We build small runs of special machines for crews who fix things to walls that no ladder or lift can reach.
They need a drone with two manipulator arms that can drill into a wall, and also work standing on a floor or ledge.

1. We expect to build five a year. Our workshop has a saw, a bench drill and hand tools, and can buy in other work. There is no budget for moulds.
2. Aim for 9,000 euros of parts per craft.
3. The frame must fit within 1.4 m by 1.4 m in plan. Arms and tool may project. The craft may weigh 18 kg at most without its tool, so that two people can carry it.
4. It must use our ordinary 18 V cordless drill with a 5 mm bit. The drill weighs 1.5 kg, and its grip is about 50 mm deep and 32 mm wide. The arms must pull its trigger and also hold other things made for people.
5. Each arm must carry 2 kg anywhere in its reach, standing or hovering.
6. The bit must reach at least 400 mm beyond the frame and press with 30 N, standing or hovering.
7. It must hover for at least 8 minutes with the drill.
8. A flat upright wall, met at any heading, must touch the frame before any blade. A square bump with a 3 g jolt must do no harm.
9. Neither arm nor drill may reach a turning blade, even if the software fails.
10. One action at the craft, or one from a distance, must stop every drive. If power fails, the arms must not fall and the drill must not drop.
11. It works in dry weather and in drilling dust.

The designer's answer:

## What 2 kg at arm's length costs

The arm has a 475 mm upper link and a 526 mm forearm. At full reach the grip is about 1.01 m ahead of the shoulder. The payload gives 2 × 9.81 × 1.01 = 20 N m there, and the arm's own weight adds about 11, so the shoulder must hold 31 N m. The elbow must hold about 21 N m.

| Choice | Taken | Rejected, and why |
|---|---|---|
| Arm position | Standing on the frame | Hung below: a 475 mm link has no room over 210 mm legs |
| Shoulder and elbow drive | Bought screw cylinders | Servos on the axes: the wrist's 270 g unit gives 6 N m, a fifth of the shoulder's need |
| Frame | Laminate tube, but for two, in printed nodes | Aluminium tube throughout: 18.6 m weighs 3.8 kg against 2.1 kg |
| Tool holding | Five-finger hand with a cradle | Bolted drill mount: holds nothing else |

## Four rotors inside 1.4 m

The rotors carry 21 inch propellers on a 606 × 600 mm pattern. With the same gaps, 24 inch blades would lengthen the frame from 1,264 to about 1,416 mm. Hover should draw about 66 A. At 16 inches that becomes 66 × 21/16 = 87 A, and 80 % of a 12 Ah supply lasts only 6.6 minutes.

The craft and drill weigh 18.4 × 9.81 = 181 N. Four rotors of 70 N lift 1.5 times that.

## A frame that meets the wall first

Two tiers, 130 mm apart, enclose the blade plane. The main rectangle is 1,200 × 800 mm between tube centres. A two-tier bay in front and a single-tier bay behind each project 215 mm. The blades pass between the tiers and reach beyond the end rails, so the bays keep a wall away.

With the tubes alone, the tightest case would be a wall resting on a side corner and a bay corner. That line runs 254 mm from the rotor's centre. The corner barrel adds 17 mm and the blade takes 267 mm, which would leave 4 mm, and a pole could reach the blades beside the bays.

So a flat guard under the lower tier bows round the blades from each side corner to its bay corner. Its edge runs 318 mm from the rotor's centre, 51 mm outside the blades. The tightest case is then a wall along the side, with 300 + 17 − 267 = 50 mm.

At 3 g a pole presses on the guard's middle with 542 N. A straight bar of the guard's 3 × 24 mm section, over the 369 mm between the corners, would see 50 N m, or 174 MPa (240/174 = 1.4). The bow lowers that. Whether the 3 mm bar buckles sideways first has to be worked out.

The corner barrels stand 4.5 mm proud of the 25 mm tubes. A square bump therefore runs along the bay tubes instead of bending the cross tube. At 3 g the two rear tubes share 542 N, or 3.6 MPa each.

## Arms that hold without power

Each cylinder gives 400 N over a 150 mm stroke, and its screw locks itself. At full reach the shoulder cylinder has a 114 mm lever and needs 31/0.114 = 270 N. The elbow cylinder has 107 mm and needs about 200 N.

The arm tubes are 30 mm outside with a 1.5 mm wall. At the lower collar's rivet hole, 28 N m on the remaining 812 mm³ section gives 34 MPa, and up to three times that, 102 MPa, at the hole's edge. A stalled cylinder gives 34 × 600/270 = 76 MPa even without the notch. Laminate isn't shown to bear that, so the upper arm tubes must become 6061-T6 (240/76 = 3.2). Both joints turn on pairs of sealed 608 bearings. Two bolts through each shoulder and the arm beam take the torque, and an aluminium plug keeps them from crushing the beam.

The shoulder cylinder pulls on the rear upper rail, 185 mm from its middle and between supports 300 mm apart. Taken as simply supported, the rail sees 19 N m, or 44 MPa. A stalled cylinder at 600 N would raise that to 98 MPa. The arm beam takes the same pull at the shoulder. At 98 MPa laminate has hardly any margin, so both are 6061-T6 tube (240/98 = 2.4).

The pull also rises by up to 29°. A post under the rail's outer support would stand 97 mm from a rotor's axis, in the blades' way. Posts under the rail's ends, 315 mm from that axis, hold it down instead. A stalled cylinder then lifts the rail with 291 N over a 600 mm span and draws it forward with 525 N over the 300 mm. Each gives 37 N m, and together they give 53 N m, or 121 MPa (240/121 = 2.0). Rail and beam still need a load test.

## A wrist that takes the feed

With 2 kg in a straight hand, the bend axis holds about 5 N m. The servo gives 6 N m continuously, holds 14 N m briefly and has a power-off brake. Drilling at 30 N acts 215 mm above the axis and gives 6.5 N m. The drill's weight takes off about 2.6.

A smaller servo rolls the hand through a hollow hub in a crossed roller bearing. Its 1.6 N m holds the drill's weight up to 109 mm off the roll axis.

Five winch servos in each palm pull one tendon per finger, and elastic cords open the fingers. Gripping alone could let the drill slip under feed, so a cradle on the right palm takes the thrust. Two straps hold the drill there without power.

## Balance in the air and on the floor

The two battery packs hang 235 mm behind the centre, against the arms' weight. In flight the reach is held so that the centre of mass stays within 50 mm of the middle. The hardest-worked rotor then needs about 45.1 × (1 + 50/303 + 15/300) = 55 N with the drill.

Full reach with 2 kg in each hand would ask 96 N of each front rotor, which it cannot give. On the floor the same pose moves the centre of mass about 265 mm forward, and the front feet stand at 400 mm.

## Materials and processes for five craft

| Pieces | Material | Process and what it asks |
|---|---|---|
| Rear upper rail, arm beam | 6061-T6 | Sawn and drilled in our shop; square ends |
| Other frame tubes, arm tubes | Phenolic laminate; the upper arm tubes must become 6061-T6 | Sawn and drilled in our shop; square ends |
| Battery and avionics plates | Phenolic laminate | Routed; flat outlines |
| Nodes, joints, cuffs, hands | PA12 | Powder printed; bearing seats bored and pin holes reamed afterwards |
| Tube clamps | 6061-T6 | Milled from bar; one half serves top and bottom |
| Motor plates, retainers, blade guards | 6061-T6 | Laser cut; flat |
| Wrist brackets | 5052-H32 | Laser cut and folded; relieved bends |
| Axles, roll hubs | 7075-T6 | Turned |

Thirty-six nodes of nine kinds would need nine moulds. Printing needs none, and that serves the cost aim. So do catalogue cylinders, servos, motors and storage boxes.

## Power, stops and cables

Two 6-cell packs in series give 44.4 V. A converter feeds the arms at 24 V. The toggle switch at the rear rail and the radio stop lie in series. Either one cuts the speed controllers and the converter without software. But the switch hangs about 90 mm below a rear rotor's blades, at the edge of their circle, so only the radio stop may be used while they turn. The switch must move to the middle of the tail's cross tube.

Comparators on the arm board stop a shoulder's rod from running more than 30 mm ahead of its elbow's. This keeps the hands away from the front rotors when software fails.

One bus cable climbs each upper arm, loops behind the elbow and runs inside the forearm. Slack loops in the cuff feed the bend and the roll, and the hand's cable passes through the hub.

## Assembly and service

Rivets place the sleeved nodes on their rails, and epoxy then bonds them. The flat cross frames are joined by the lengthwise tubes, and the blade guards are bonded under the corners. Rotor mounts, boxes and the battery plate are clamped on next, then the arms. Propellers go on after the arms, and the drill is strapped in last.

Arms come off at their axles, once the bearings are drawn, and at their cylinder pins. Packs come off at their straps. A broken frame tube or blade guard must be cut out, because its joints are bonded.

## Check against the brief

| Target | Verdict |
|---|---|
| Five a year, no moulds | Met |
| 9,000 euros | Not costed; printed nodes, sawn tube and catalogue drives serve it, but the parts must be priced before release |
| Frame 1.4 × 1.4 m | Met: 1,264 × 1,234 mm |
| 18 kg | Estimated at 16.9 kg, of which about 0.7 kg is cable; to be weighed |
| Drill and trigger | Cradle fits the grip. Trigger to be tested: 67 N of tendon gives only about 7 N at 60 mm from the knuckle; if that is too little, the index finger needs a stronger winch |
| 2 kg in each hand | Standing: cylinders and wrist hold it by calculation if its centre lies within about 70 mm of the roll axis; the upper arm tubes aren't shown to, until they are 6061-T6; the fingers' grip, the rear rail and the arm beam are to be tested. Hovering: missed at full reach |
| 400 mm reach | Standing: met, about 500 mm. Hovering: missed, about 175 mm |
| 30 N feed | Standing: met by calculation. The wrist bears 6.5 − 2.6 = 3.9 of its 6 N m, the feet need a friction of 30/181 = 0.17, and with the bit 1.13 m up the feed tips with 34 N m against 181 × 0.35 = 63. Hovering: missed, about 13 N, because the bit is 181 mm off the centre line and the rotors have little yaw torque |
| 8 minutes | About 8.7 by calculation; to be tested |
| Wall before blade | Met at rest, with 50 mm at the tightest heading. Beside the bays a pole meets the guards first. The frame's flex in a bump takes some of the 50 mm, so it is to be tested |
| 3 g bump | To be tested |
| Hands clear of blades | Hardware limit fitted; clearance to be tested |
| Stop every drive | Circuit provided for rotors, arms and hands; to be tested. Its switch must first move clear of the rear blades. Missed for the drill, which has its own battery: an unpowered finger may keep its trigger pulled. A relay between drill and battery, held closed by the 24 V supply, must cut it; it adds weight and length below the grip, so the roll servo's hold and the drill's clearance from the blades are to be checked with it |
| Power failure | Cylinders and wrist bend lock, and the drill is strapped. Missed for the roll, which has no brake, and for the left hand, whose grip is not assured. The roll servo needs a power-off brake and a longer cuff to house it, which must not take the bend past its 6 N m. Anything held needs a lanyard to the wrist, so short that the thing hanging from it clears the blades; that length has to be worked out over the arm's whole travel |
| Dust | Pivot bearings are sealed and the boxes closed, but for gaps round their cables; motors and speed controllers are open. To be tested |

The feed suits light drilling and is well below what concrete wants.

Full load, reach and feed in hover need stronger rotors and a drilling arm on the centre line: a new layout. Can the buyer accept the lower hovering figures?

The model that follows has neither that layout nor the relay, the roll's brake, the lanyards, the moved stop switch and the 6061-T6 upper arm tubes. I hold its release for the last five, for the load test of rail and beam, for the parts' prices, and for the buyer's answer.

design.py (build123d, millimetres) builds the pieces and their assembly, and ends with product, the parts list, where each made piece names the folder of its shop programs. Its other words: bodies: what moves as one, the first standing still; joins: how the copies of a body hold; joints: a tree, each at 0 in the pose drawn; loops: pins that close a linkage; couples: gears, screws, belts and cables; cables: drawn only; order: each copy with the way it comes from, and how far; show: about six seconds of the product at work; yearly: how many are made in a year; spec: the ratings, loads, sizes and flows of such a product; drives: what moves each axis; tools: tool points with their payload; balances: it walks, flies, swims or balances. Part 1 of 4:

FILE: design.py
"""Two-armed drilling drone: a caged quadcopter with two cylinder-driven arms and five-finger hands. +x is forward, toward the wall."""

import functools
import math
from collections import defaultdict
from itertools import pairwise

from build123d import *


# ---------------------------------------------------------------- sizes

# Cage, between tube centres
HALF_LENGTH, HALF_WIDTH = 400, 600
RAIL_Y = 300  # deck rails, motor booms, bays and legs
BAY = 215
LOWER_Z, UPPER_Z = 210, 340
TUBE_D, TUBE_WALL = 25, 1
GLUE_GAP = 0.4  # on the diameter: a bond line of 0.2
LEAD_IN = 0.6
SLEEVE_D, SLEEVE_HALF = 31, 42  # the part of a node that a tube runs through
SOCKET_D, SOCKET_FLOOR, SOCKET_MOUTH = 30.4, 15, 50
NODE_HOLLOW = 20
GUSSET_R, GUSSET_T = 25, 5
CORNER_D, CORNER_TOP, CORNER_STUB = 34, 17, 28
GUARD_R, GUARD_W, GUARD_T, GUARD_EYE = 318, 24, 3, 15  # its outer edge about the rotor's axis, and the round ends under the corner barrels
RIVET_D, RIVET_HOLE, RIVET_AT, RIVET_SEAT, RIVET_SPOT = 3.2, 3.3, 33, SLEEVE_D / 2 + LEAD_IN, 8.4
RIVET_GRIP = RIVET_SEAT - TUBE_D / 2 + TUBE_WALL
PORT_D, PORT_AT = 2.5, 22  # epoxy is injected here, once two rivets have placed and clocked the sleeve
FOOT_SOLE, FOOT_DEEP, FOOT_SKIN = 4, 18, 1.8
LONG_TUBE = 2 * (HALF_WIDTH - SOCKET_FLOOR)
SIDE_TUBE = 2 * (HALF_LENGTH - SOCKET_FLOOR)
CROSS_TUBE = 2 * (RAIL_Y - SOCKET_FLOOR)
BOOM_TUBE = HALF_LENGTH - 2 * SOCKET_FLOOR
BAY_TUBE = BAY - 2 * SOCKET_FLOOR
POST_TUBE = UPPER_Z - LOWER_Z - 2 * SOCKET_FLOOR
LEG_TUBE = LOWER_Z - SOCKET_FLOOR - FOOT_SOLE
DECK_RIVETS = [(SIDE_TUBE / 2 + x, 0) for x in (RIVET_AT - HALF_LENGTH, -RIVET_AT, RIVET_AT, HALF_LENGTH - RIVET_AT)]  # along the tube, and round it
LONG_RIVETS = [(LONG_TUBE / 2 + y + s * RIVET_AT, 0) for y in (-RAIL_Y, 0, RAIL_Y) for s in (-1, 1)]
SIDE_RIVETS = [(SIDE_TUBE / 2 + s * RIVET_AT, 0) for s in (-1, 1)]
BOOM_RIVETS, POST_RIVETS = ([(length + SOCKET_FLOOR - RIVET_AT, 0)] for length in (BOOM_TUBE, POST_TUBE))
BEAM_RIVETS = [(CROSS_TUBE / 2 + s * RIVET_AT, 90) for s in (-1, 1)]

# Screws: clearance hole, counterbore, nut across flats, lock nut height
CLEAR = {2.5: 2.8, 3: 3.4, 4: 4.5, 5: 5.5}
COUNTERBORE = {2.5: 5.4, 3: 6.4, 4: 7.8}
NUT_FLATS = {3: 5.5, 4: 7}
NUT_HEIGHT = {3: 4, 4: 5}
SINK_D = 6.9  # for ISO 10642 M3
PILOT, TAPPING_D = 1.7, 2.2
SPLIT = 0.5  # each half of a clamp stops this short of the tube's centre

# Rotor units
MOTOR_X = 303
CLAMP_W, CLAMP_H, CLAMP_T, CLAMP_BOLT = 42, 16, 10, 17
MOUNT_CLAMP_X, MOUNT_L, MOUNT_W, MOUNT_DISC = 40, 94, 46, 58
MOTOR_PLATE_T, ESC_PLATE_T, STANDOFF_L = 2.5, 1.5, 20
MOTOR_D, MOTOR_H, MOTOR_BASE_D, MOTOR_BASE_T, MOTOR_PCD, MOTOR_RELIEF = 68, 38, 58, 6, 30, 14
STATOR_D, STATOR_H, MOTOR_SHAFT = 62, 15, 10
PROP_R, PROP_HUB_D, PROP_HUB_T, PROP_PILOT, PROP_SCREWS, PROP_WASHER_T = 266.7, 27, 11, 4, 18, 2
BLADE = [(9, 18, 8, 0, 0), (24, 22, 6, 10, 0), (48, 42, 4.6, 17, 2), (85, 54, 4, 16, 4), (140, 47, 3.2, 11, 3), (200, 34, 2.4, 8, 1), (250, 22, 1.6, 6.5, -1), (PROP_R, 11, 1, 6, -3)]  # radius, chord, thickness, pitch angle, sweep
PROP_PARKED = {(1, -1): -52, (-1, -1): 53, (-1, 1): 134, (1, 1): 85}
ESC_L, ESC_W, ESC_H, ESC_SCREWS = 62, 27, 17, 44

# Electronics boxes
BOX_L, BOX_W, BOX_H, BOX_R, BOX_WALL, BOX_TAPER = 204, 144, 30, 12, 1.5, 4
RIM, RIM_T, LID_H = 4, 2, 8
LATCH_X, LATCH_W, LATCH_T, LATCH_DROP = 66, 42, 2, 9
GROMMET_HOLE, GROMMET_BORE, GROMMET_Z, GROMMET_SLIT = 20, 12, 15, 0.2  # the plugs pass the hole, and the split grommet then goes round their cables
GROMMETS = [(-1, 22), (1, 42), (1, -42)]  # which end, and how far across
UPPER_BOX_X = -190
BOX_CLAMP_X, BOX_CLAMP_Y = 75, 58
BOX_BOLTS = [(sx * BOX_CLAMP_X, sy * CLAMP_BOLT) for sx in (1, -1) for sy in (1, -1)]
TRAY_BOLTS = BOX_BOLTS + [(sx * CLAMP_BOLT, sy * BOX_CLAMP_Y) for sx in (1, -1) for sy in (1, -1)]
BUSH_D, BUSH_FLANGE, BUSH_FLANGE_T = 6, 10, 1  # steel bushes take the clamp bolts' load through a box's floor
AVIONICS_L, AVIONICS_W, AVIONICS_T = 188, 130, 2
BOARD_T, SPACER_L = 1.6, 5
ARM_BOARD_L, ARM_BOARD_W = 166, 64
ARM_BOARD_HOLES = [(sx * (ARM_BOARD_L / 2 - 5), sy * (ARM_BOARD_W / 2 - 5)) for sx in (1, -1) for sy in (1, -1)]
POWER_BOARD_L, POWER_BOARD_W = 134, 100
POWER_BOARD_HOLES = [(sx * (POWER_BOARD_L / 2 - 10), sy * (POWER_BOARD_W / 2 - 5)) for sx in (1, -1) for sy in (1, -1)]
CASING_WALL, CASING_PLAY, CASING_ROOM, CASING_BOSS, CASING_SEAT = 1.5, 0.5, 11, 10.5, 2  # tray and cover of the power board
# Each socket: the edge of its board that it faces, and how far along that edge it stands
POWER_SOCKETS = {"front right": ("right", 36), "rear right": ("right", -36), "front left": ("left", 36), "rear left": ("left", -36), "supply": ("rear", 0),
                 "flight controller": ("front", 0), "radio stop": ("front", -30), "stop switch": ("right", 0), "converter": ("left", 0)}
SOCKET_WINDOWS = {"supply": (23, 11), "flight controller": (16, 7.5), "radio stop": (13.5, 7.5), "stop switch": (8.5, 7.5), "converter": (13, 6.5)}  # width, height
XT60_WINDOW = (17, 9.5)
ARM_SOCKETS = {"supply": ("left", -34), "right shoulder": ("left", -13), "left shoulder": ("left", 5), "left elbow": ("left", 24), "left bus": ("left", 46), "link": ("right", 5), "right elbow": ("right", 24), "right bus": ("right", 46)}
XT30_PITCH, XT60_PITCH, XT90_PITCH = 5, 7.2, 10.9
TRAY_REAR, TRAY_FRONT, TRAY_W, TRAY_T = -346, 134, 162, 3
PACK_L, PACK_W, PACK_H, PAD_T, PAD_L = 190, 72, 52, 2, 172
PACK_X, PACK_CLAMP_X = -235, 36  # the packs hang at the rear, against the arms' weight
PACK_STOP_L, PACK_STOP_W, PACK_STOP_H, PACK_STOP_SCREW, PACK_PLAY = 14, 56, 20, 20, 0.5
PACK_PLUG_Y, PACK_PLUG_L, PLUG_H, FUSE_X, FUSE_L = 56, 40, 10, -145, 44  # on top of the battery plate
STRAP_X, STRAP_W, STRAP_T = 62, 25, 1.2
CONVERTER_L, CONVERTER_W, CONVERTER_H, CONVERTER_AT, CONVERTER_SCREWS = 50, 56, 26, (106, 46), 40
SWITCH_Y, SUPPLY_PLUG_X = 58, -363
ARMING_Y, ARMING_AT, ARMING_W, ARMING_HELD = -53, (10, 18, -32), 21, 14  # its holder on the rear rail, and the plug from there
SATNAV_X, SATNAV_RISE = 120, 16  # on the upper spine, 250 from the packs' leads
LOOM_D, SPINE_LOOM_D, BOOM_WRAPS, CROSS_WRAPS, RAIL_WRAP_Y = 12, 15, (80, 190), (125, 235), 100  # the bundles of leads under the tubes
MAIN_LEAD, POWER_LEAD, PHASE_LEAD, SIGNAL_LEAD, CONTROL_CABLE, ACTUATOR_CABLE, SERVO_CORE = 5.5, 4, 3.5, 2, 3, 3.5, 1.1
SUPPLY_CABLE, BUS_CABLE, WRIST_CABLE, HAND_CABLE = 7, 6.5, 4, 3.4  # 2 x 1.5, 3 x 0.75, 3 x 0.5 and 3 x 0.34 mm2

# Arms: along each tube x, across the craft y
ARM_Y, SHOULDER_RISE = 185, 45
UPPER_ARM, FOREARM, FOREARM_OFFSET = 475, 526, 50
ARM_TUBE_D, ARM_TUBE_WALL = 30, 1.5
FITTING_D, FITTING_FLOOR, FITTING_MOUTH, BARREL_D = 37, 24, 80, 40
CROSS_BOLT_AT, CROSS_BOLT_SEAT = 66, 17.5
PLUG_L, PLUG_BORE, BEAM_PLUG_L, BEAM_PLUG_BORE = 28, 23, 44, 17
COLLAR_RIVET, HOUSING_RIVET, ARM_RIVET_SEAT = 20, 42, ARM_TUBE_D / 2 - ARM_TUBE_WALL + RIVET_GRIP  # a rivet from below places and clocks each on its tube
BEARING_D, BEARING_OD, BEARING_B, BEARING_RING, BEARING_SUNK, BEARING_LIP = 8, 22, 7, 12.5, 1, 18.5  # 608-2RS
AXLE_D, AXLE_PLAY, AXLE_THREAD, AXLE_CENTRE = 12, 0.03, 11, 5.8
PRESS, PLASTIC_PRESS = 0.006, 0.06  # interference on the diameter, in metal and in PA12
LOCK_SCREW_SEAT = 12
SHOULDER_HALF, SHOULDER_CHEEK, ELBOW_HALF, ELBOW_CHEEK, CHEEK_PLAY = 46, 14, 35, 11, 0.5
SADDLE_HALF, SADDLE_FLANGE, SADDLE_TOP, SADDLE_BOLT, SADDLE_BOLT_Y, NUT_SEAT = 32, 8, 23, 25.5, 24, 5
SADDLE_PIN_Y, SADDLE_PIN_HEAD, SADDLE_PIN_NUT, SADDLE_PIN_HOLE = 12, 18.5, 16, 4.1  # two bolts through the beam take the arm's torque
HOUSING_REAR, HOUSING_FRONT, HOUSING_D, HOUSING_DECK, HOUSING_BOLTS = -42, 54, 43, 25, (-27, 6, 39)
RIDGE_W, RIDGE_TOP, RIDGE_BOLT, RIDGE_HEAD, RIDGE_NUT, SLIT = 17, 30, 23.5, 5.5, 4.5, 1.5
COLLAR_L, COLLAR_D, CLEVIS_PIN, CLEVIS_R, CLEVIS_W, CLEVIS_GAP, CLEVIS_FOOT = 54, 42, 40, 8, 20, 9, 22
COLLAR_PLAY, CLEVIS_HOLE = 0.1, 5.03
LOWER_COLLAR, UPPER_COLLAR, FORE_COLLAR = 148, 206, 184
WRAP_AT, WRAP_W, WRAP_T = 318, 24, 1
ANCHOR_L, ANCHOR_R, ANCHOR_HALF, ANCHOR_FLANGE, ANCHOR_BOLT, ANCHOR_BOLT_Y, ANCHOR_SEAT = 38, 26, 33, 10, 20, 10, 6.5
YOKE_R, YOKE_W, YOKE_PLAY, YOKE_SCREW, YOKE_SCREW_SEAT, YOKE_PIN, YOKE_END, YOKE_WALL = 27, 16, 0.4, 19.5, 14, 88, 112, 3
GUIDE_Y, GUIDE_L, GUIDE_R, GUIDE_HALF, GUIDE_BOLT, GUIDE_EYE, GUIDE_EYE_W, GUIDE_EYE_H = 62, 24, 18, 30, 23.5, 35, 14, 24

# Linear actuator, pin to pin
CLOSED, STROKE, PIN_D, EYE_D, EYE_W, EYE_HOLE = 250, 150, 5, 12, 8, 5.1
LEAD_LIMIT = 30  # the most that a shoulder's rod may stand further out than its elbow's
CASE_FROM, CASE_TO, CASE_W, CASE_H, BARREL_TO, BARREL_SQUARE, ROD_D = 12, 92, 20, 26, 236, 15, 10
NUT_FROM, NUT_L, NUT_D, BARREL_FROM, BARREL_KEY = 58, 18, 12, 82, 20

# Wrist, from the bend axis
SOCKET_ROWS = [(-133, 18.5, 18.5, 2), (-112, 20, 20.5, 2), (-85, 23, 24, 2.6), (-58, 25.5, 26, 3.6), (-19, 25.5, 23.5, 4.5)]  # x, half width, half height, fullness
TUBE_END, WRIST_BOLT, WRIST_BOLT_TILT = -77, -102, 35
BEND_TAIL, BEND_NOSE, BEND_W, BEND_H, BEND_EDGE, HORN_D, HORN_T, HORN_PCD = -58, 16, 44, 36, 4, 26, 3, 22  # bus servo, 36 x 74 x 44
BEND_SCREWS = [(x, z) for x in (-24, -40) for z in (11, -11)]
BEND_SCREW_SEAT, BEND_CABLE_X = 24, -32
BRACKET_T, BRACKET_R, WEB_X, WEB_D, LOBE_D, RELIEF = 2.5, 2.5, 22, 68, 30, 2.5
LOBE_ROOT_W, LOBE_FLARE_X = 40, 10  # each lobe widens toward its bend, inside the cuff
LOBE_Y = BEND_W / 2 + HORN_T
WEB_FACE = WEB_X + BRACKET_T
WEB_CABLE, WEB_CABLE_D = 24, 10
CUFF_SCREWS = [(y, z) for y in (18, -18) for z in (23, -23)]
CUFF_FROM, CUFF_TO, CUFF_D, CUFF_WALL = 13, 82, 73, 2
ROLL_TOP, ROLL_BOTTOM, ROLL_W, ROLL_T, ROLL_HORN_D, ROLL_PCD = 12.5, -31.5, 24.7, 30.5, 20, 14
ROLL_FLOAT, ROLL_PLAY, ROLL_FORK = 0.5, 0.3, (-27, -19)  # the roll servo rides on its hub; a fork in the cuff takes only its torque
ROLL_FROM = WEB_FACE + ROLL_FLOAT
HUB_FROM, HUB_D, HUB_BORE, HUB_SLOT, HUB_SLOT_DEEP, HUB_PILOT, HUB_PILOT_D = 59, 25, 9.5, 5, 8, 2, 20.1  # the bore passes a 3-way JST PH plug
HUB_RECESS, HUB_RECESS_D = 1.5, 20.05  # centres the servo's horn
ROLLER_X, ROLLER_D, ROLLER_OD, ROLLER_B, ROLLER_PITCH = 70, 20, 36, 8, 27.7
ROLLER_FACE = ROLLER_X + ROLLER_B
ROLLER_NIP = 0.2  # the split outer ring stands this far out of its seat, so that the retainer clamps it; its screws take 0.15 N m
CUFF_FACE = ROLLER_FACE - ROLLER_NIP
RETAINER_D, RETAINER_BORE, RETAINER_PCD, RETAINER_T = 52, 30, 44, 2
ROLL_SLEEVE_FROM, ROLL_SLEEVE_FLOOR, ROLL_SLEEVE_TO, ROLL_SLEEVE_D, ROLL_SLEEVE_BORE, HUB_SCREW_SEAT = 83, 88.5, 122, 65, 60, 86
HAND_BOARD_X, HAND_BOARD_D, HAND_BOARD_BORE, HAND_BOARD_PCD = 92, 57, 10, 49
HAND_SOCKETS = {"bus": (0, 15), "index": (-19, 8.5), "middle": (-19, -3), "ring": (19, 8.5), "little": (19, -3), "thumb": (-10.5, 15.5)}
SPIGOT_L, SPIGOT_BORE, SPIGOT_SCREW, SPIGOT_PLAY = 12, 49, 6, 0.5
BAND_X, BAND_W, BAND_T = 88, 7.6, 1.5

# Right hand: x along the fingers, y to the palm's side, z to the thumb's
DROOP, COCKED = 28, 19  # toward the little finger, and backward
PALM_ROWS = [(0, -31, 31, -31, 31, 2, 1), (26, -23, 24, -35, 34, 2.3, 0.45), (50, -18, 18.5, -43, 42, 3, 0), (74, -16.5, 16, -45, 45, 3.4, 0), (94, -13.5, 13, -44.5, 44, 3.4, 0), (108, -9, 8.5, -41, 41, 3.2, 0)]  # x, y0, y1, z0, z1, fullness, share of the wrist's tilt
PALM_WALL, PALM_ROOM_TO, COVER_FROM, COVER_TO, COVER_SEAM = 2, 93, 21, 90, 2
DECK_FROM, DECK_TO, DECK_T = 19, 79, 5
COVER_SCREWS, COVER_SEAT, COVER_BOSS = [(70, 35.5), (70, -35.5), (38, -24)], 5.5, 9
KNUCKLE_R, JOINT_R, TIP_R, TONGUE_W, FINGER_PLAY, CREASE = 9.6, 8.6, 7.4, 6, 0.35, 5
LONG_PHALANX, SHORT_PHALANX, MIDDLE_PHALANX, TIP_L = 46, 36, 28, 18
FINGER_PIN_D, FINGER_PIN_L, FINGER_RANGE = 2.5, 16, 90
PIN_SEAT, PIN_EYE = 2.47, 2.53  # reamed: tight in a fork, free in a tongue
TENDON_R, TENDON_D, TENDON_HOLE, GROOVE_W, TONGUE_R = 5, 0.8, 2, 1.6, 5.4  # the tendon is braided UHMWPE line
TENDON_END_HOLE = 1.5  # in the fingertip, where it stops the tendon's figure-of-eight knot
ELASTIC_D, KNOT_AT, KNOT_D = 1.5, MIDDLE_PHALANX / 2, 4  # a solid polyurethane cord, 85 Shore A, along each finger's back, knotted this far to both sides of each pin, and stretched by half when the finger is straight
FLEXOR_LEVER = 6.6  # its mean distance from a pin, as it cuts across the crease
FINGERS = {"index": (108, 33, -1, 24), "middle": (119, 11, 0, 8), "ring": (118, -11, 5, -8), "little": (104, -33, 13, -24)}  # knuckle x and z, splay, z of its servo
THUMB_AT, THUMB_OUT, THUMB_UP, THUMB_TURN = (58, 32, 43), 62, 15, 124
THENAR = [(0, 9.2, 0), (-11, 12, 2.5), (-22, 16, 8), (-33, 15, 15)]  # along the thumb, radius, drawn toward the palm's middle
SERVO_X, THUMB_SERVO = 66, (30, 8)
MICRO_TAIL, MICRO_NOSE, MICRO_W, MICRO_DOWN, MICRO_UP, MICRO_EAR, MICRO_EAR_T = -17, 6, 12, 12, 6, 4.6, 1.5
MICRO_HOLES = (MICRO_TAIL - 2.4, MICRO_NOSE + 2.4)
DRUM_D, DRUM_R, DRUM_GROOVE, DRUM_GROOVE_W, DRUM_TOP = 9, 3, 8.4, 2.4, 10.4

# The drill, from the right wrist's bend axis, and its cradle, in the drill's own frame
DRILL_AT, DRILL_TILT = (279.7, 4.3, 1.7), 50
LANYARD_AT, LANYARD_BAR = (-49, 0, -157), 4
CRADLE, CRADLE_Z, CRADLE_PLAY = [(-8, 21), (-24, 21), (-43, 7), (-46, -30), (-8, -30)], (-145, -55), 0.15
GRIP_STRAPS, GRIP_STRAP_L, GRIP_STRAP_HALF, CRADLE_BAR = [(24.7, -86), (18.2, -126)], 55, 17.2, 42  # each strap's front and height; its loop; where it begins to bear on the cradle

UPPER_ARM_PITCH = 114  # from forward
FOREARM_PITCH = {"right": 4.5, "left": 7.5}
WRIST_BEND, BEND_RANGE = {"right": 47, "left": -7}, 60
WRIST_ROLL, ROLL_RANGE = {"right": 0, "left": 30}, 90
CURL = {"right": {"index": 49, "middle": 58, "ring": 58.5, "little": 56, "thumb": 16}, "left": {"index": 30, "middle": 30, "ring": 20, "little": 16, "thumb": 6}}

X, Y, Z = Vector(1, 0, 0), Vector(0, 1, 0), Vector(0, 0, 1)
CUT = Mode.SUBTRACT


# ---------------------------------------------------------------- features, added to the part that is being built


def rod(d, start, end, mode=Mode.ADD):
    """A cylinder from one point to another."""
    way = Vector(end) - Vector(start)
    add(Solid.make_cylinder(d / 2, way.length, Plane(Vector(start), z_dir=way)), mode=mode)


def bore(d, mouth, floor, lead=0.0):
    """A round hole, with a lead-in chamfer at its mouth."""
    rod(d, mouth, floor, CUT)
    if lead:
        add(Solid.make_cone(d / 2 + lead, d / 2, lead, Plane(Vector(mouth), z_dir=Vector(floor) - Vector(mouth))), mode=CUT)


def block(xs, ys, zs, mode=Mode.ADD):
    """A box between two values of each coordinate."""
    spans = [sorted(span) for span in (xs, ys, zs)]
    add(Solid.make_box(*(b - a for a, b in spans), Plane(tuple(a for a, _ in spans))), mode=mode)


def nut_pocket(m, seat, way, depth=25):
    """A hexagonal pocket that keeps a nut from turning."""
    extrude(Plane(Vector(seat), x_dir=X, z_dir=way) * hexagon(NUT_FLATS[m] + 0.3), amount=depth, mode=CUT)


def turned(points, axis=Axis.Z, mode=Mode.ADD):
    """An outline of (radius, z), or of (x, radius) about x, revolved."""
    with BuildSketch(Plane.XZ) as outline:
        Polygon(*points, align=None)
    revolve(outline.sketch, axis=axis, mode=mode)


def hexagon(flats):
    corner = flats / math.sqrt(3)
    return Face(Wire.make_polygon([(corner * math.cos(k * math.pi / 3), corner * math.sin(k * math.pi / 3)) for k in range(6)]))


def lug(a, b, centre, r):
    """The outline of a lug that stands on a and b and ends in a round about centre."""
    a, b, centre = Vector(a), Vector(b), Vector(centre)

    def touch(foot, other):
        swing = math.degrees(math.acos(r / (foot - centre).length))
        both = [centre + (foot - centre).normalized().rotate(Axis.Z, way * swing) * r for way in (1, -1)]
        return max(both, key=lambda p: (p - other).length)

    with BuildSketch() as outline:
        with BuildLine():
            Polyline(touch(a, b), a, b, touch(b, a))
            ThreePointArc(touch(b, a), centre + (centre - (a + b) / 2).normalized() * r, touch(a, b))
        make_face()
    return outline.sketch


def oval(y0, y1, z0, z1, fullness=2, place=Location()):
    """A closed section across x; fullness 2 is an ellipse, 4 a rounded square."""
    points = []
    for k in range(20):
        c, s = math.cos(k * math.pi / 10), math.sin(k * math.pi / 10)
        reach = (abs(c) ** fullness + abs(s) ** fullness) ** (-1 / fullness)
        points.append(Vector(0, (y0 + y1 + (y1 - y0) * reach * s) / 2, (z0 + z1 - (z1 - z0) * reach * c) / 2))
    return place * Wire([Edge.make_spline(points, periodic=True, parameters=list(range(21)))])


def ring_of(count, d, start=0):
    """Evenly spaced points on a circle."""
    return [(d / 2 * math.cos(math.radians(start + 360 * k / count)), d / 2 * math.sin(math.radians(start + 360 * k / count))) for k in range(count)]


def facing(point, way, along=None):
    """The place at a point whose z looks along way."""
    return Location(Plane(Vector(point), x_dir=along, z_dir=Vector(way)))


# ---------------------------------------------------------------- cage


def tube(length, d=TUBE_D, wall=TUBE_WALL, rivets=(), cross_holes=(), pin_holes=()):
    with BuildPart() as p:
        with BuildSketch():
            Circle(d / 2)
            Circle(d / 2 - wall, mode=CUT)
        extrude(amount=length)
        for z, angle in rivets:
            bore(RIVET_HOLE, Z * z + X.rotate(Axis.Z, angle) * d, Z * z)
        for z in cross_holes:
            bore(CLEAR[3], (0, d, z), (0, -d, z))
        for z in pin_holes:
            bore(SADDLE_PIN_HOLE, (d, 0, z), (-d, 0, z))
    return p.part


def make_long_tube():
    return tube(LONG_TUBE, rivets=LONG_RIVETS)


def make_anchor_rail():
    """The rear upper rail, on which the shoulder actuators pull."""
    return make_long_tube()


def make_side_tube():
    return tube(SIDE_TUBE, rivets=SIDE_RIVETS)


def make_deck_tube():
    return tube(SIDE_TUBE, rivets=DECK_RIVETS)


def make_cross_tube():
    return tube(CROSS_TUBE)


SADDLE_PINS = [(0, SADDLE_PIN_Y), (0, -SADDLE_PIN_Y)]
BEAM_HOLES = [CROSS_TUBE / 2 + s * ARM_Y + y for s in (-1, 1) for _, y in SADDLE_PINS]


def make_arm_beam():
    return tube(CROSS_TUBE, rivets=BEAM_RIVETS, pin_holes=BEAM_HOLES)


def make_boom_tube():
    return tube(BOOM_TUBE, rivets=BOOM_RIVETS)


def make_bay_tube():
    return tube(BAY_TUBE)


def make_post():
    return tube(POST_TUBE)


def make_deck_post():
    return tube(POST_TUBE, rivets=POST_RIVETS)


def make_leg():
    return tube(LEG_TUBE)


def gusset(way):
    """A hollow-edged web between a level arm of a node and its downward socket."""
    reach = TUBE_D / 2 + 2 + GUSSET_R
    with BuildSketch(Plane((0, 0, 0), x_dir=way, z_dir=way.cross(Z))) as web:
        with Locations((reach / 2, -reach / 2)):
            Rectangle(reach, reach)
        with Locations((reach, -reach)):
            Circle(GUSSET_R, mode=CUT)
    extrude(web.sketch, amount=GUSSET_T / 2, both=True)


def sockets(ways):
    """Bonding sockets, each with a shoulder for its tube's end."""
    for way in ways:
        bore(TUBE_D + GLUE_GAP, way * SOCKET_MOUTH, way * SOCKET_FLOOR, LEAD_IN)
        bore(NODE_HOLLOW, way * SOCKET_MOUTH, (0, 0, 0))


def node(ways, rivets=(), sleeve_rivets=X):
    """A sleeve along y with a socket in each of ways; the sleeve's two rivets come from sleeve_rivets, and rivets lists (socket, side) for the others."""
    with BuildPart() as p:
        rod(SLEEVE_D, Y * -SLEEVE_HALF, Y * SLEEVE_HALF)
        for way in ways:
            rod(SOCKET_D, (0, 0, 0), way * SOCKET_MOUTH)
        if -Z in ways:
            for way in (Y, -Y, *(way for way in ways if way != -Z)):
                gusset(way)
        for way in (Y, -Y):
            bore(TUBE_D + GLUE_GAP, way * SLEEVE_HALF, (0, 0, 0), LEAD_IN)
        sockets(ways)
        for at, out in [(socket * RIVET_AT, side) for socket, side in rivets] + [(Y * s * RIVET_AT, sleeve_rivets) for s in (1, -1)]:
            rod(2.4 * RIVET_D, at + out * (TUBE_D / 2 + 1), at + out * RIVET_SEAT)  # flat seat for the head
            bore(RIVET_HOLE, at + out * SLEEVE_D, at)
        for way in (Y, -Y):
            bore(PORT_D, way * PORT_AT + sleeve_rivets * SLEEVE_D, way * PORT_AT)
    return p.part


def make_tee_node():
    return node([-Z])


def make_post_node():
    return node([X, -Z], [(X, Z)])  # in the middle frame, this node's and the leg node's hole looks down, and is a glue port


def make_cross_node():
    return node([X, -X])


def make_leg_node():
    return node([X, -X, -Z], [(X, Z)])


def make_deck_tee():
    return node([X], [(X, Z)])


def make_deck_node():
    return node([X, -Z], [(-Z, -X)], Z)


def make_deck_cross():
    return node([X, -X], [(X, Z)])


def corner(with_post):
    """An upright barrel with sockets toward +x and +y."""
    with BuildPart() as p:
        rod(CORNER_D, Z * -CORNER_STUB, Z * CORNER_TOP)
        fillet(p.edges().filter_by(GeomType.CIRCLE), 1.2)
        for way in (X, Y):
            rod(SOCKET_D, way * 5, way * SOCKET_MOUTH)
        if with_post:
            rod(SOCKET_D, Z * -5, Z * -SOCKET_MOUTH)
            gusset(X)
            gusset(Y)
            bore(TUBE_D + GLUE_GAP, Z * -SOCKET_MOUTH, Z * -SOCKET_FLOOR, LEAD_IN)
        else:
            bore(TUBE_D + GLUE_GAP, Z * -CORNER_STUB, Z * -SOCKET_FLOOR, LEAD_IN)
        bore(NODE_HOLLOW + 3, Z * -SOCKET_MOUTH, Z * (CORNER_TOP - 4))
        sockets([X, Y])
    return p.part


def make_corner_node():
    return corner(False)


def make_bay_node():
    return corner(True)


def make_blade_guard():
    """Flat, from a bay corner, on x, round the blades to a side corner; the rotor's axis is z."""
    bay_x, side_x, side_y = HALF_LENGTH + BAY - MOTOR_X, HALF_LENGTH - MOTOR_X, HALF_WIDTH - RAIL_Y
    with BuildPart() as p:
        with BuildSketch():
            Circle(GUARD_R)
            Circle(GUARD_R - GUARD_W, mode=CUT)
            Polygon((0, 0), (2 * bay_x, 0), (2 * bay_x, 2 * side_y), (2 * side_x, 2 * side_y), align=None, mode=Mode.INTERSECT)
            with Locations((bay_x, 0), (side_x, side_y)):
                Circle(GUARD_EYE)
        extrude(amount=GUARD_T / 2, both=True)
    return p.part


def make_foot():
    with BuildPart() as p:
        rod(TUBE_D + 2 * FOOT_SKIN, (0, 0, 0), Z * (FOOT_SOLE + FOOT_DEEP))
        fillet(p.edges().sort_by(Axis.Z)[0], FOOT_SKIN)
        bore(TUBE_D - 0.4, Z * (FOOT_SOLE + FOOT_DEEP), Z * FOOT_SOLE, LEAD_IN)  # stretched over the leg
    return p.part


def wrap(tube_d, cable_d, width):
    """A band wound once round a tube along z, and again over a cable that lies on its +x side."""
    r, at = cable_d / 2 + 0.3, (tube_d + cable_d) / 2 + WRAP_T + 0.3

    def loop(grow):
        swing = math.degrees(math.acos((tube_d / 2 - r) / at))
        ways = [X.rotate(Axis.Z, a) for a in (swing, 180, -swing)]
        with BuildSketch() as outline:
            with BuildLine():
                big = ThreePointArc(*(way * (tube_d / 2 + grow) for way in ways))
                small = ThreePointArc(*(X * at + way * (r + grow) for way in (ways[0], X, ways[2])))
                Line(big @ 0, small @ 0)
                Line(big @ 1, small @ 1)
            make_face()
        return outline.sketch

    with BuildPart() as p:
        with BuildSketch():
            add(loop(WRAP_T))
            add(loop(0), mode=CUT)
            Circle(tube_d / 2 + WRAP_T - 0.1)
            Circle(tube_d / 2 - 0.1, mode=CUT)  # pulled tight
        extrude(amount=width / 2, both=True)
    return p.part


def make_loom_wrap():
    return wrap(TUBE_D, LOOM_D, 14)


def make_spine_wrap():
    return wrap(TUBE_D, SPINE_LOOM_D, 14)


def make_rail_wrap():
    return wrap(TUBE_D, ACTUATOR_CABLE, 14)


def make_arm_wrap():
    return wrap(ARM_TUBE_D, BUS_CABLE, WRAP_W)


# ---------------------------------------------------------------- rotor units


def make_tube_clamp():
    """Half of a clamp for the cage tube, whose axis is z."""
    with BuildPart() as p:
        with BuildSketch():
            with Locations((0, (CLAMP_H + SPLIT) / 2)):
                RectangleRounded(CLAMP_W, CLAMP_H - SPLIT, 1)
            Circle(TUBE_D / 2, mode=CUT)
        extrude(amount=CLAMP_T / 2, both=True)
        for x in (CLAMP_BOLT, -CLAMP_BOLT):
            bore(CLEAR[3], (x, CLAMP_H, 0), (x, 0, 0))
    return p.part


MOUNT_BOLTS = [(sx * MOUNT_CLAMP_X, sy * CLAMP_BOLT) for sx in (1, -1) for sy in (1, -1)]
MOTOR_SCREWS = ring_of(4, MOTOR_PCD, 45)


def make_motor_plate():
    with BuildPart() as p:
        with BuildSketch() as outline:
            RectangleRounded(MOUNT_L, MOUNT_W, 5)
            Circle(MOUNT_DISC / 2)
            fillet([v for v in outline.vertices() if abs(v.X) < MOUNT_DISC / 2], 8)
            Circle(MOTOR_RELIEF / 2, mode=CUT)
            with Locations(*MOUNT_BOLTS):
                Circle(CLEAR[3] / 2, mode=CUT)
            with Locations(*MOTOR_SCREWS):  # M4 on a 30 circle
                Circle(CLEAR[4] / 2, mode=CUT)
        extrude(amount=MOTOR_PLATE_T)
    return p.part


def make_controller_plate():
    with BuildPart() as p:
        with BuildSketch():
            RectangleRounded(MOUNT_L, MOUNT_W, 5)
            SlotOverall(28, 14, mode=CUT)  # air reaches the controller's heat sink
            with Locations(*MOUNT_BOLTS, (ESC_SCREWS / 2, 0), (-ESC_SCREWS / 2, 0)):
                Circle(CLEAR[3] / 2, mode=CUT)
        extrude(amount=ESC_PLATE_T)
    return p.part


def make_propeller_washer():
    with BuildPart() as p:
        with BuildSketch():
            Circle(PROP_HUB_D / 2)
            Circle(PROP_PILOT / 2 + 1, mode=CUT)
            with Locations(*ring_of(2, PROP_SCREWS)):
                Circle(CLEAR[3] / 2, mode=CUT)
        extrude(amount=PROP_WASHER_T)
    return p.part


def make_motor_base():
    with BuildPart() as p:
        turned([(MOTOR_SHAFT / 2 + 0.05, 0), (MOTOR_BASE_D / 2 - 3, 0), (MOTOR_BASE_D / 2, MOTOR_BASE_T), (12, MOTOR_BASE_T), (12, MOTOR_H - 7), (MOTOR_SHAFT / 2 + 0.05, MOTOR_H - 7)])
        for x, y in MOTOR_SCREWS:
            bore(4, (x, y, 0), (x, y, MOTOR_BASE_T + 1))
    return p.part


def make_motor_windings():
    middle = (MOTOR_BASE_T + MOTOR_H - 5) / 2
    with BuildPart() as p:
        with Locations((0, 0, middle)):
            Cylinder(STATOR_D / 2, STATOR_H)
            Cylinder(STATOR_D / 2 - 2, STATOR_H + 7)  # the coils stand out of the stack
            Cylinder(12, MOTOR_H, mode=CUT)
            with PolarLocations(STATOR_D * 0.42, 12):
                Box(STATOR_D * 0.3, 2, MOTOR_H, mode=CUT)
    return p.part


def make_motor_bell():
    r, inner, seat = MOTOR_D / 2, STATOR_D / 2 + 0.3, PROP_HUB_D / 2
    with BuildPart() as p:
        turned([(0, 1), (MOTOR_SHAFT / 2, 1), (MOTOR_SHAFT / 2, MOTOR_H - 6.5), (seat, MOTOR_H - 6.5), (seat, MOTOR_H - 4.5), (inner, MOTOR_H - 6), (inner, MOTOR_BASE_T + 1), (r, MOTOR_BASE_T + 1),
                (r, MOTOR_H - 5.5), (r - 2, MOTOR_H - 3.5), (seat, MOTOR_H - 2), (seat, MOTOR_H), (PROP_PILOT / 2, MOTOR_H), (PROP_PILOT / 2, MOTOR_H + 6), (0, MOTOR_H + 6)])
        with BuildSketch(Plane.XY.offset(MOTOR_H - 6.5)):
            with PolarLocations(23, 8):
                RectangleRounded(12, 9, 3)  # cooling windows
        extrude(amount=6, mode=CUT)
        for x, y in ring_of(2, PROP_SCREWS):
            bore(3, (x, y, MOTOR_H), (x, y, MOTOR_H - 6.5))
    return p.part


def propeller(turn):
    """Two blades along x; turn is 1 for the one that lifts when it runs anticlockwise, seen from above."""
    sections = [oval(-chord / 2, chord / 2, -thick / 2, thick / 2, 2, Pos(r, -turn * sweep, PROP_HUB_T / 2 + 1) * Rot(turn * pitch, 0, 0)) for r, chord, thick, pitch, sweep in BLADE]
    with BuildPart() as p:
        rod(PROP_HUB_D, (0, 0, 0), Z * PROP_HUB_T)
        with PolarLocations(0, 2):
            add(Solid.make_loft(sections))
        bore(PROP_PILOT + 0.05, Z * PROP_HUB_T, (0, 0, 0))
        for x, y in ring_of(2, PROP_SCREWS):
            bore(3.2, (x, y, PROP_HUB_T), (x, y, 0))
    return p.part


def make_anticlockwise_propeller():
    return propeller(1)


def make_clockwise_propeller():
    return propeller(-1)


def make_speed_controller():
    with BuildPart() as p:
        with BuildSketch():
            RectangleRounded(ESC_L, ESC_W, 2)
        extrude(amount=ESC_H)
        with Locations((0, 0, ESC_H)):
            with GridLocations(6, 1, 9, 1):
                Box(3, ESC_W, 8, mode=CUT)  # fins
        for x in (ESC_SCREWS / 2, -ESC_SCREWS / 2):
            bore(3, (x, 0, 0), (x, 0, 6))
    return p.part


# ---------------------------------------------------------------- boxes, boards and supply


def box_end(z):
    """How far out the box's end wall is at a height."""
    return BOX_L / 2 - BOX_TAPER / 2 * (1 - z / BOX_H)


def box_tray(bushes, holes=()):
    with BuildPart() as p:
        for inset, mode in ((0, Mode.ADD), (BOX_WALL, CUT)):
            with BuildSketch(Plane.XY.offset(inset)):
                RectangleRounded(BOX_L - BOX_TAPER - 2 * inset, BOX_W - BOX_TAPER - 2 * inset, BOX_R / 2 - inset)
            with BuildSketch(Plane.XY.offset(BOX_H)):
                RectangleRounded(BOX_L - 2 * inset, BOX_W - 2 * inset, BOX_R - RIM - inset)
            loft(mode=mode)
        with BuildSketch(Plane.XY.offset(BOX_H - RIM_T)):
            RectangleRounded(BOX_L + 2 * RIM, BOX_W + 2 * RIM, BOX_R)
            RectangleRounded(BOX_L - BOX_WALL, BOX_W - BOX_WALL, BOX_R - RIM - BOX_WALL / 2, mode=CUT)
        extrude(amount=RIM_T)
        for d, points in ((BUSH_D + 0.1, bushes), (CLEAR[3], holes)):
            for x, y in points:
                bore(d, (x, y, 0), (x, y, BOX_WALL))
        for end, y in GROMMETS:
            bore(GROMMET_HOLE, (end * BOX_L, y, GROMMET_Z), (end * BOX_CLAMP_X, y, GROMMET_Z))
    return p.part


def make_flight_box():
    return box_tray(TRAY_BOLTS)


def make_arm_box():
    return box_tray(BOX_BOLTS, ARM_BOARD_HOLES)


def make_floor_bush():
    """Stands on a tube clamp, z = 0; its flange keeps the floor down."""
    with BuildPart() as p:
        rod(BUSH_D, (0, 0, 0), Z * BOX_WALL)
        rod(BUSH_FLANGE, Z * BOX_WALL, Z * (BOX_WALL + BUSH_FLANGE_T))
        bore(3.2, Z * (BOX_WALL + BUSH_FLANGE_T), (0, 0, 0))
    return p.part


def make_box_lid():
    with BuildPart() as p:
        with BuildSketch():
            RectangleRounded(BOX_L + 2 * RIM, BOX_W + 2 * RIM, BOX_R)
        extrude(amount=LID_H)
        fillet(p.faces().sort_by(Axis.Z)[-1].edges(), 2.5)
        with BuildSketch():
            RectangleRounded(BOX_L + 2 * (RIM - BOX_WALL), BOX_W + 2 * (RIM - BOX_WALL), BOX_R - BOX_WALL)
        extrude(amount=LID_H - BOX_WALL, mode=CUT)
    return p.part


def box_clip(width, drop):
    """Grips lid and rim, whose common edge lies along x through the origin; the box is at +y."""
    with BuildPart() as p:
        block((-width / 2, width / 2), (-LATCH_T, 7), (-drop, LID_H + LATCH_T / 2))
        fillet(p.edges().filter_by(Axis.X).group_by(Axis.Y)[0], 1.5)
        block((-width, width), (0, 9), (-RIM_T, LID_H), CUT)
        block((-width, width), (RIM - 1, 9), (-drop, 0), CUT)
        block((-width, width), (0, 9), (-drop, -RIM_T - LATCH_T), CUT)
    return p.part


def make_box_latch():
    return box_clip(LATCH_W, LATCH_DROP)


def make_box_hinge():
    return box_clip(LATCH_W / 2, RIM_T + LATCH_T + 2)


def grommet_ring(hole, inside, wall):
    """In a wall from z = 0 downward."""
    b, h = inside / 2, hole / 2
    with BuildPart() as p:
        turned([(b, 2), (h + 1.2, 2), (h + 2, 1.2), (h + 2, 0), (h, 0), (h, -wall), (h + 1, -wall), (h + 1, -wall - 0.6), (h - 0.4, -wall - 2), (b, -wall - 2)])
    return p.part


def make_grommet():
    with BuildPart() as p:
        add(grommet_ring(GROMMET_HOLE, GROMMET_BORE, BOX_WALL))
        block((0, GROMMET_HOLE), (-GROMMET_SLIT / 2, GROMMET_SLIT / 2), (-GROMMET_HOLE, GROMMET_HOLE), CUT)
    return p.part


def make_wrist_grommet():
    return grommet_ring(WEB_CABLE_D, WEB_CABLE_D - 3, BRACKET_T)


def make_tube_grommet():
    """Pushed into the forearm tube's end, z = 0, where the cable leaves it."""
    r, inner = ARM_TUBE_D / 2 - ARM_TUBE_WALL + 0.15, ARM_TUBE_D / 2 - 4
    with BuildPart() as p:
        turned([(inner + 1, 1.5), (ARM_TUBE_D / 2 - 0.5, 1.5), (ARM_TUBE_D / 2 - 0.5, 0), (r, 0), (r, -7), (r - 1, -8), (inner, -8), (inner, 0.5)])
    return p.part


def make_avionics_plate():
    with BuildPart() as p:
        with BuildSketch():
            RectangleRounded(AVIONICS_L, AVIONICS_W, 8)
            with Locations(*TRAY_BOLTS):
                Circle(CLEAR[3] / 2, mode=CUT)
        extrude(amount=AVIONICS_T)
    return p.part


CONVERTER_BOLTS = [(CONVERTER_AT[0], CONVERTER_AT[1] + s * CONVERTER_SCREWS / 2) for s in (1, -1)]
PACK_BOLTS = [(PACK_X + sx * PACK_CLAMP_X, sy * CLAMP_BOLT) for sx in (1, -1) for sy in (1, -1)]
PACK_STOPS = [PACK_X + s * (PACK_L / 2 + PACK_PLAY + PACK_STOP_L / 2) for s in (1, -1)]
PACK_STOP_SCREWS = [(x, s * PACK_STOP_SCREW) for x in PACK_STOPS for s in (1, -1)]
TRAY_SUNK = TRAY_BOLTS + PACK_BOLTS + POWER_BOARD_HOLES + CONVERTER_BOLTS
STRAP_SLOTS = [(PACK_X + sx * STRAP_X, sy * (PACK_W + STRAP_T / 2)) for sx in (1, -1) for sy in (1, -1)]
STRAP_SLOT = (STRAP_W + 5, 4)
TRAY_WINDOWS = [(0, 24, 90, 36), (0, -24, 90, 36), (106, -36, 36, 66), (-102, 50, 38, 38), (-102, -50, 38, 38), (PACK_X, 0, 48, 66)]  # x, y, length, width


def make_battery_plate():
    """The packs lie against its underside, z = 0, so its screws are countersunk there."""
    with BuildPart() as p:
        with BuildSketch():
            with Locations(((TRAY_REAR + TRAY_FRONT) / 2, 0)):
                RectangleRounded(TRAY_FRONT - TRAY_REAR, TRAY_W, 8)
            with Locations(*STRAP_SLOTS):
                SlotOverall(*STRAP_SLOT, mode=CUT)
            for x, y, length, width in TRAY_WINDOWS:
                with Locations((x, y)):
                    RectangleRounded(length, width, 6, mode=CUT)
            with Locations(*PACK_STOP_SCREWS):
                Circle(CLEAR[3] / 2, mode=CUT)
        extrude(amount=TRAY_T)
        for x, y in TRAY_SUNK:
            bore(CLEAR[3], (x, y, 0), (x, y, TRAY_T), (SINK_D - CLEAR[3]) / 2)
    return p.part


def make_pack_stop():
    """Hangs under the plate, z = 0, across the ends of both packs."""
    with BuildPart() as p:
        with BuildSketch():
            RectangleRounded(PACK_STOP_L, PACK_STOP_W, 3)
            RectangleRounded(PACK_STOP_L - 6, 2 * PACK_STOP_SCREW - 12, 2, mode=CUT)
        extrude(amount=-PACK_STOP_H)
        chamfer(p.faces().sort_by(Axis.Z)[0].outer_wire().edges(), 1)
        for s in (1, -1):
            bore(4, Y * s * PACK_STOP_SCREW, Y * s * PACK_STOP_SCREW - Z * 7.5)  # heat-set insert
    return p.part


EDGES = {"front": X, "rear": -X, "left": Y, "right": -Y}


def socket_place(sockets, name, length, width):
    """On a board's top edge, in the board's own frame; x looks out of the socket."""
    edge, along = sockets[name]
    out = EDGES[edge]
    return facing((out.X * length / 2 + abs(out.Y) * along, out.Y * width / 2 + abs(out.X) * along, BOARD_T), Z, out)


def casing(height):
    """An open shell round the power board, from its closed face, z = 0, to its rim."""
    length, width = POWER_BOARD_L + 2 * CASING_PLAY, POWER_BOARD_W + 2 * CASING_PLAY
    with BuildSketch() as outside:
        RectangleRounded(length + 2 * CASING_WALL, width + 2 * CASING_WALL, CASING_WALL + CASING_PLAY)
    extrude(outside.sketch, amount=height)
    with BuildSketch(Plane.XY.offset(height)) as inside:
        RectangleRounded(length, width, CASING_PLAY)
    extrude(inside.sketch, amount=math.copysign(CASING_WALL, height) - height, mode=CUT)


def make_board_tray():
    with BuildPart() as p:
        casing(SPACER_L + BOARD_T)
        for x, y in POWER_BOARD_HOLES:
            rod(CASING_BOSS - 3, (x, y, 0), (x, y, SPACER_L))
            bore(CLEAR[3], (x, y, SPACER_L), (x, y, 0))
    return p.part


def make_board_cover():
    """Its top is z = 0; each window is filled by a plug."""
    rim = -CASING_ROOM - CASING_WALL
    with BuildPart() as p:
        casing(rim)
        for x, y in POWER_BOARD_HOLES:
            rod(CASING_BOSS, (x, y, 0), (x, y, rim))
            block((x - CASING_BOSS / 4, x + CASING_BOSS / 4), (y, math.copysign(POWER_BOARD_W / 2 + CASING_WALL, y)), (0, rim + CASING_SEAT))
            bore(CLEAR[3], (x, y, 0), (x, y, rim))
            nut_pocket(3, (x, y, rim + CASING_SEAT), Z)
        for name in POWER_SOCKETS:
            width, height = SOCKET_WINDOWS.get(name, XT60_WINDOW)
            with Locations(Pos(0, 0, rim - BOARD_T) * socket_place(POWER_SOCKETS, name, POWER_BOARD_L, POWER_BOARD_W)):
                block((0, CASING_BOSS), (-width / 2, width / 2), (0, height), CUT)
    return p.part


def board(length, width, holes):
    with BuildPart() as p:
        with BuildSketch():
            Rectangle(length, width)
            with Locations(*holes):
                Circle(1.6, mode=CUT)
        extrude(amount=BOARD_T)
    return p.part


def make_power_board():
    return board(POWER_BOARD_L, POWER_BOARD_W, POWER_BOARD_HOLES)


def make_arm_board():
    return board(ARM_BOARD_L, ARM_BOARD_W, ARM_BOARD_HOLES)


HAND_BOARD_HOLES = ring_of(3, HAND_BOARD_PCD, 90)


def make_hand_board():
    with BuildPart() as p:
        with BuildSketch():
            Circle(HAND_BOARD_D / 2)
            Circle(HAND_BOARD_BORE / 2, mode=CUT)
            with Locations(*HAND_BOARD_HOLES):
                Circle(1.35, mode=CUT)
        extrude(amount=BOARD_T)
    return p.part


def brick(length, width, height, r):
    """A bought unit's plain case, standing on z = 0."""
    with BuildPart() as p:
        with BuildSketch():
            RectangleRounded(length, width, r)
        extrude(amount=height)
        fillet(p.faces().sort_by(Axis.Z)[-1].edges(), r / 2)
    return p.part


def make_battery_pack():
    with BuildPart() as p:
        Box(PACK_L, PACK_W, PACK_H, align=(Align.CENTER, Align.CENTER, Align.MAX))
        fillet(p.edges(), 3)
    return p.part


def make_battery_pad():
    """Keeps the packs off the screw heads, which a key reaches through it."""
    with BuildPart() as p:
        with BuildSketch():
            RectangleRounded(PAD_L, 2 * PACK_W - 2, 4)
            with Locations(*((x - PACK_X, y) for x, y in PACK_BOLTS)):
                Circle(SINK_D / 2 + 1, mode=CUT)
        extrude(amount=PAD_T)
    return p.part


def make_battery_strap():
    """Round both packs and the plate, whose underside is z = 0."""
    with BuildPart() as p:
        with BuildSketch(Plane.YZ):
            with Locations((0, (TRAY_T - PAD_T - PACK_H) / 2)):
                RectangleRounded(2 * (PACK_W + STRAP_T), PACK_H + PAD_T + TRAY_T + 2 * STRAP_T, 1 + STRAP_T)
                RectangleRounded(2 * PACK_W, PACK_H + PAD_T + TRAY_T, 1, mode=CUT)
        extrude(amount=STRAP_W / 2, both=True)
        block((-STRAP_W / 2 - 2, STRAP_W / 2 + 2), (-6, 6), (-PAD_T - PACK_H - 3, -PAD_T - PACK_H))  # the buckle, through which it is drawn back on itself
    return p.part


def make_converter():
    with BuildPart() as p:
        add(brick(CONVERTER_L, CONVERTER_W, CONVERTER_H, 2))
        with Locations((0, 0, CONVERTER_H)):
            with GridLocations(1, 6, 1, 9):
                Box(CONVERTER_L, 3, 10, mode=CUT)  # fins
        for y in (CONVERTER_SCREWS / 2, -CONVERTER_SCREWS / 2):
            bore(3, (0, y, 0), (0, y, 7))
    return p.part


CARRIER, CUBE, RECEIVER, SATNAV = (94, 44, 12), (38, 38, 18), (40, 22, 11), (40, 28, 13)
RECEIVER_AT, RADIO_STOP_AT = (-52, -46), (44, -44)


def make_flight_controller_carrier():
    return brick(*CARRIER, 4)


def make_flight_controller():
    return brick(*CUBE, 4)


def make_radio_receiver():
    return brick(*RECEIVER, 2)


def make_radio_stop_receiver():
    return brick(*RECEIVER, 2)


def make_satellite_receiver():
    return brick(*SATNAV, 4)

def make_receiver_mount():
    """A table, bonded on the spine, which lies along x."""
    length, width, _ = SATNAV
    with BuildPart() as p:
        with BuildSketch(Plane.YZ):
            Polygon((-width / 2, SATNAV_RISE), (-width / 2, 4), (width / 2, 4), (width / 2, SATNAV_RISE), align=None)
            Circle((TUBE_D + GLUE_GAP) / 2, mode=CUT)
        extrude(amount=length / 2, both=True)
        fillet(p.edges().filter_by(Axis.Z), 1.5)
    return p.part


def make_arming_plug():
    """XT90 socket with its loop key; the lead enters at z = 0."""
    with BuildPart() as p:
        with BuildSketch():
            SlotOverall(ARMING_W, PLUG_H)
        extrude(amount=-30)
        with Locations((0, 0, -16)):
            Box(30, 20, 0.8, mode=CUT)
            Box(16, 7, 2)  # the seam between socket and key
    return p.part


ARMING_PLACE = facing(ARMING_AT, (7, 5, 4), (-5, 7, 0))


def make_plug_holder():
    """Bonded under the rear rail, along y; it holds the arming plug's socket, so that one hand pulls the key."""
    with BuildPart() as p:
        rod(SLEEVE_D, Y * -9, Y * 9)
        block((-SLEEVE_D, SLEEVE_D), (-SLEEVE_D, SLEEVE_D), (0, SLEEVE_D), CUT)
        rod(PLUG_H, Z * -TUBE_D / 3, point(ARMING_PLACE, 0, 0, -ARMING_HELD / 2))
        for grow, start, length, mode in ((5, 0, ARMING_HELD, Mode.ADD), (0.2, 2, ARMING_HELD + 4, CUT)):
            with BuildSketch(Plane(ARMING_PLACE).offset(start)):
                SlotOverall(ARMING_W + grow, PLUG_H + grow)
            extrude(amount=-length, mode=mode)
        bore(TUBE_D + GLUE_GAP, Y * SLEEVE_D, Y * -SLEEVE_D)
    return p.part


def plug_pair(length, width, height):
    """Two halves, mated along x."""
    with BuildPart() as p:
        with BuildSketch(Plane.YZ):
            RectangleRounded(width, height, 2)
        extrude(amount=length / 2, both=True)
        Box(0.8, width, height, mode=CUT)
        Box(2, width - 3, height - 2)  # the seam between them
    return p.part


def make_supply_plug():
    return plug_pair(24, 16, 8)


def make_pack_plug():
    return plug_pair(PACK_PLUG_L, ARMING_W, PLUG_H)


def make_actuator_plug():
    return plug_pair(24, 10, 7)


def make_main_fuse():
    """A bolted fuse link in its holder, along y."""
    with BuildPart() as p:
        Box(16, FUSE_L, PLUG_H)
        fillet(p.edges(), 2.5)
    return p.part


def make_stop_switch():
    """The panel's face is z = 0."""
    with BuildPart() as p:
        block((-6.5, 6.5), (-4, 4), (-13, -3))
        block((-5, 5), (-0.4, 0.4), (-18, -13))
        rod(6, Z * -3, Z * 5)
        rod(3, Z * 4, (1.4, 0, 14.5))
    return p.part


def make_switch_nut():
    with BuildPart() as p:
        extrude(hexagon(8), amount=1.6)
        bore(6, Z * 1.6, (0, 0, 0))
    return p.part


# ---------------------------------------------------------------- clamps on the cage


def half_clamp(length, r, half, flange, bolts, nut_seat=None, play=-PLASTIC_PRESS):
    """The upper half of a printed clamp on a cage tube along y; with nut_seat, its bolt holes end in nut pockets."""
    with BuildPart() as p:
        with BuildSketch(Plane.XZ) as outline:
            Circle(r)
            RectangleRounded(2 * half, 2 * flange, 2)
            fillet([v for v in outline.vertices() if v.Y > 0 and abs(v.X) < r], 2)
            with Locations((0, SPLIT - r)):
                Rectangle(3 * half, 2 * r, mode=CUT)
        extrude(amount=length / 2, both=True)
        for way in (Y, -Y):
            bore(TUBE_D + play, way * length / 2, (0, 0, 0), LEAD_IN)
        for x, y in bolts:
            bore(CLEAR[4], (x, y, r), (x, y, 0))
            if nut_seat:
                nut_pocket(4, (x, y, nut_seat), Z)
    return p.part


SADDLE_BOLTS = [(sx * SADDLE_BOLT, sy * SADDLE_BOLT_Y) for sx in (1, -1) for sy in (1, -1)]
ANCHOR_BOLTS = [(sx * ANCHOR_BOLT, sy * ANCHOR_BOLT_Y) for sx in (1, -1) for sy in (1, -1)]
GUIDE_BOLTS = [(GUIDE_BOLT, 0), (-GUIDE_BOLT, 0)]


def make_shoulder_cap():
    with BuildPart() as p:
        add(half_clamp(2 * SHOULDER_HALF, GUIDE_R, SADDLE_HALF, SADDLE_FLANGE, SADDLE_BOLTS, NUT_SEAT, COLLAR_PLAY))
        for x, y in SADDLE_PINS:
            bore(CLEAR[4], (x, y, GUIDE_R), (x, y, 0))
            nut_pocket(4, (x, y, SADDLE_PIN_NUT), Z)
    return p.part


def make_anchor_clamp():
    return half_clamp(ANCHOR_L, ANCHOR_R, ANCHOR_HALF, ANCHOR_FLANGE, ANCHOR_BOLTS, ANCHOR_SEAT)


def make_guide_cap():
    return half_clamp(GUIDE_L, GUIDE_R, GUIDE_HALF, SADDLE_FLANGE, GUIDE_BOLTS, NUT_SEAT)


def make_cable_guide():
    """An upright eye that leads an arm's cable over the cross tube, and passes its plug."""
    with BuildPart() as p:
        add(half_clamp(GUIDE_L, GUIDE_R, GUIDE_HALF, SADDLE_FLANGE, GUIDE_BOLTS))
        with BuildSketch(Plane.XZ):
            with BuildLine():
                FilletPolyline((-15, 10), (-10, GUIDE_EYE + 17), (10, GUIDE_EYE + 17), (15, 10), radius=6)
                ThreePointArc((15, 10), (0, 15), (-15, 10))
            make_face()
        extrude(amount=GUIDE_L / 2, both=True)
        with BuildSketch(Plane.YZ):
            with Locations((0, GUIDE_EYE)):
                RectangleRounded(GUIDE_EYE_W, GUIDE_EYE_H, 5)
        extrude(amount=GUIDE_HALF, both=True, mode=CUT)
    return p.part


SWITCH_AT = (-GUIDE_R - 9, 0, SADDLE_FLANGE)


def make_switch_holder():
    """A collar, slit on one side, with a tab for the switch on the other."""
    with BuildPart() as p:
        with BuildSketch(Plane.XZ):
            Circle(GUIDE_R)
            with Locations((GUIDE_HALF / 2, 0)):
                RectangleRounded(GUIDE_HALF, 2 * SADDLE_FLANGE, 2)
        extrude(amount=GUIDE_L / 2, both=True)
        with BuildSketch(Plane.XY.offset(SADDLE_FLANGE)):
            add(lug((-TUBE_D / 2, GUIDE_L / 2), (-TUBE_D / 2, -GUIDE_L / 2), SWITCH_AT[:2], 8))
            with Locations(SWITCH_AT[:2]):
                Circle(6.3 / 2, mode=CUT)
        extrude(amount=-3)
        for way in (Y, -Y):
            bore(TUBE_D + GLUE_GAP / 2, way * GUIDE_L / 2, (0, 0, 0), LEAD_IN)
        block((0, GUIDE_HALF), (-GUIDE_L, GUIDE_L), (-SLIT / 2, SLIT / 2), CUT)
        bore(CLEAR[4], (GUIDE_BOLT, 0, GUIDE_R), (GUIDE_BOLT, 0, -GUIDE_R))
        nut_pocket(4, (GUIDE_BOLT, 0, -NUT_SEAT), -Z)
    return p.part


# ---------------------------------------------------------------- shoulder, elbow and links


def bearing_seats(half, z=0):
    """Two seats for 608 bearings on one line along y, each with a lip behind the outer ring."""
    for s in (1, -1):
        bore(BEARING_OD - PLASTIC_PRESS, (0, s * half, z), (0, s * (half - BEARING_SUNK - BEARING_B), z), LEAD_IN)
    bore(BEARING_LIP, (0, half, z), (0, -half, z))
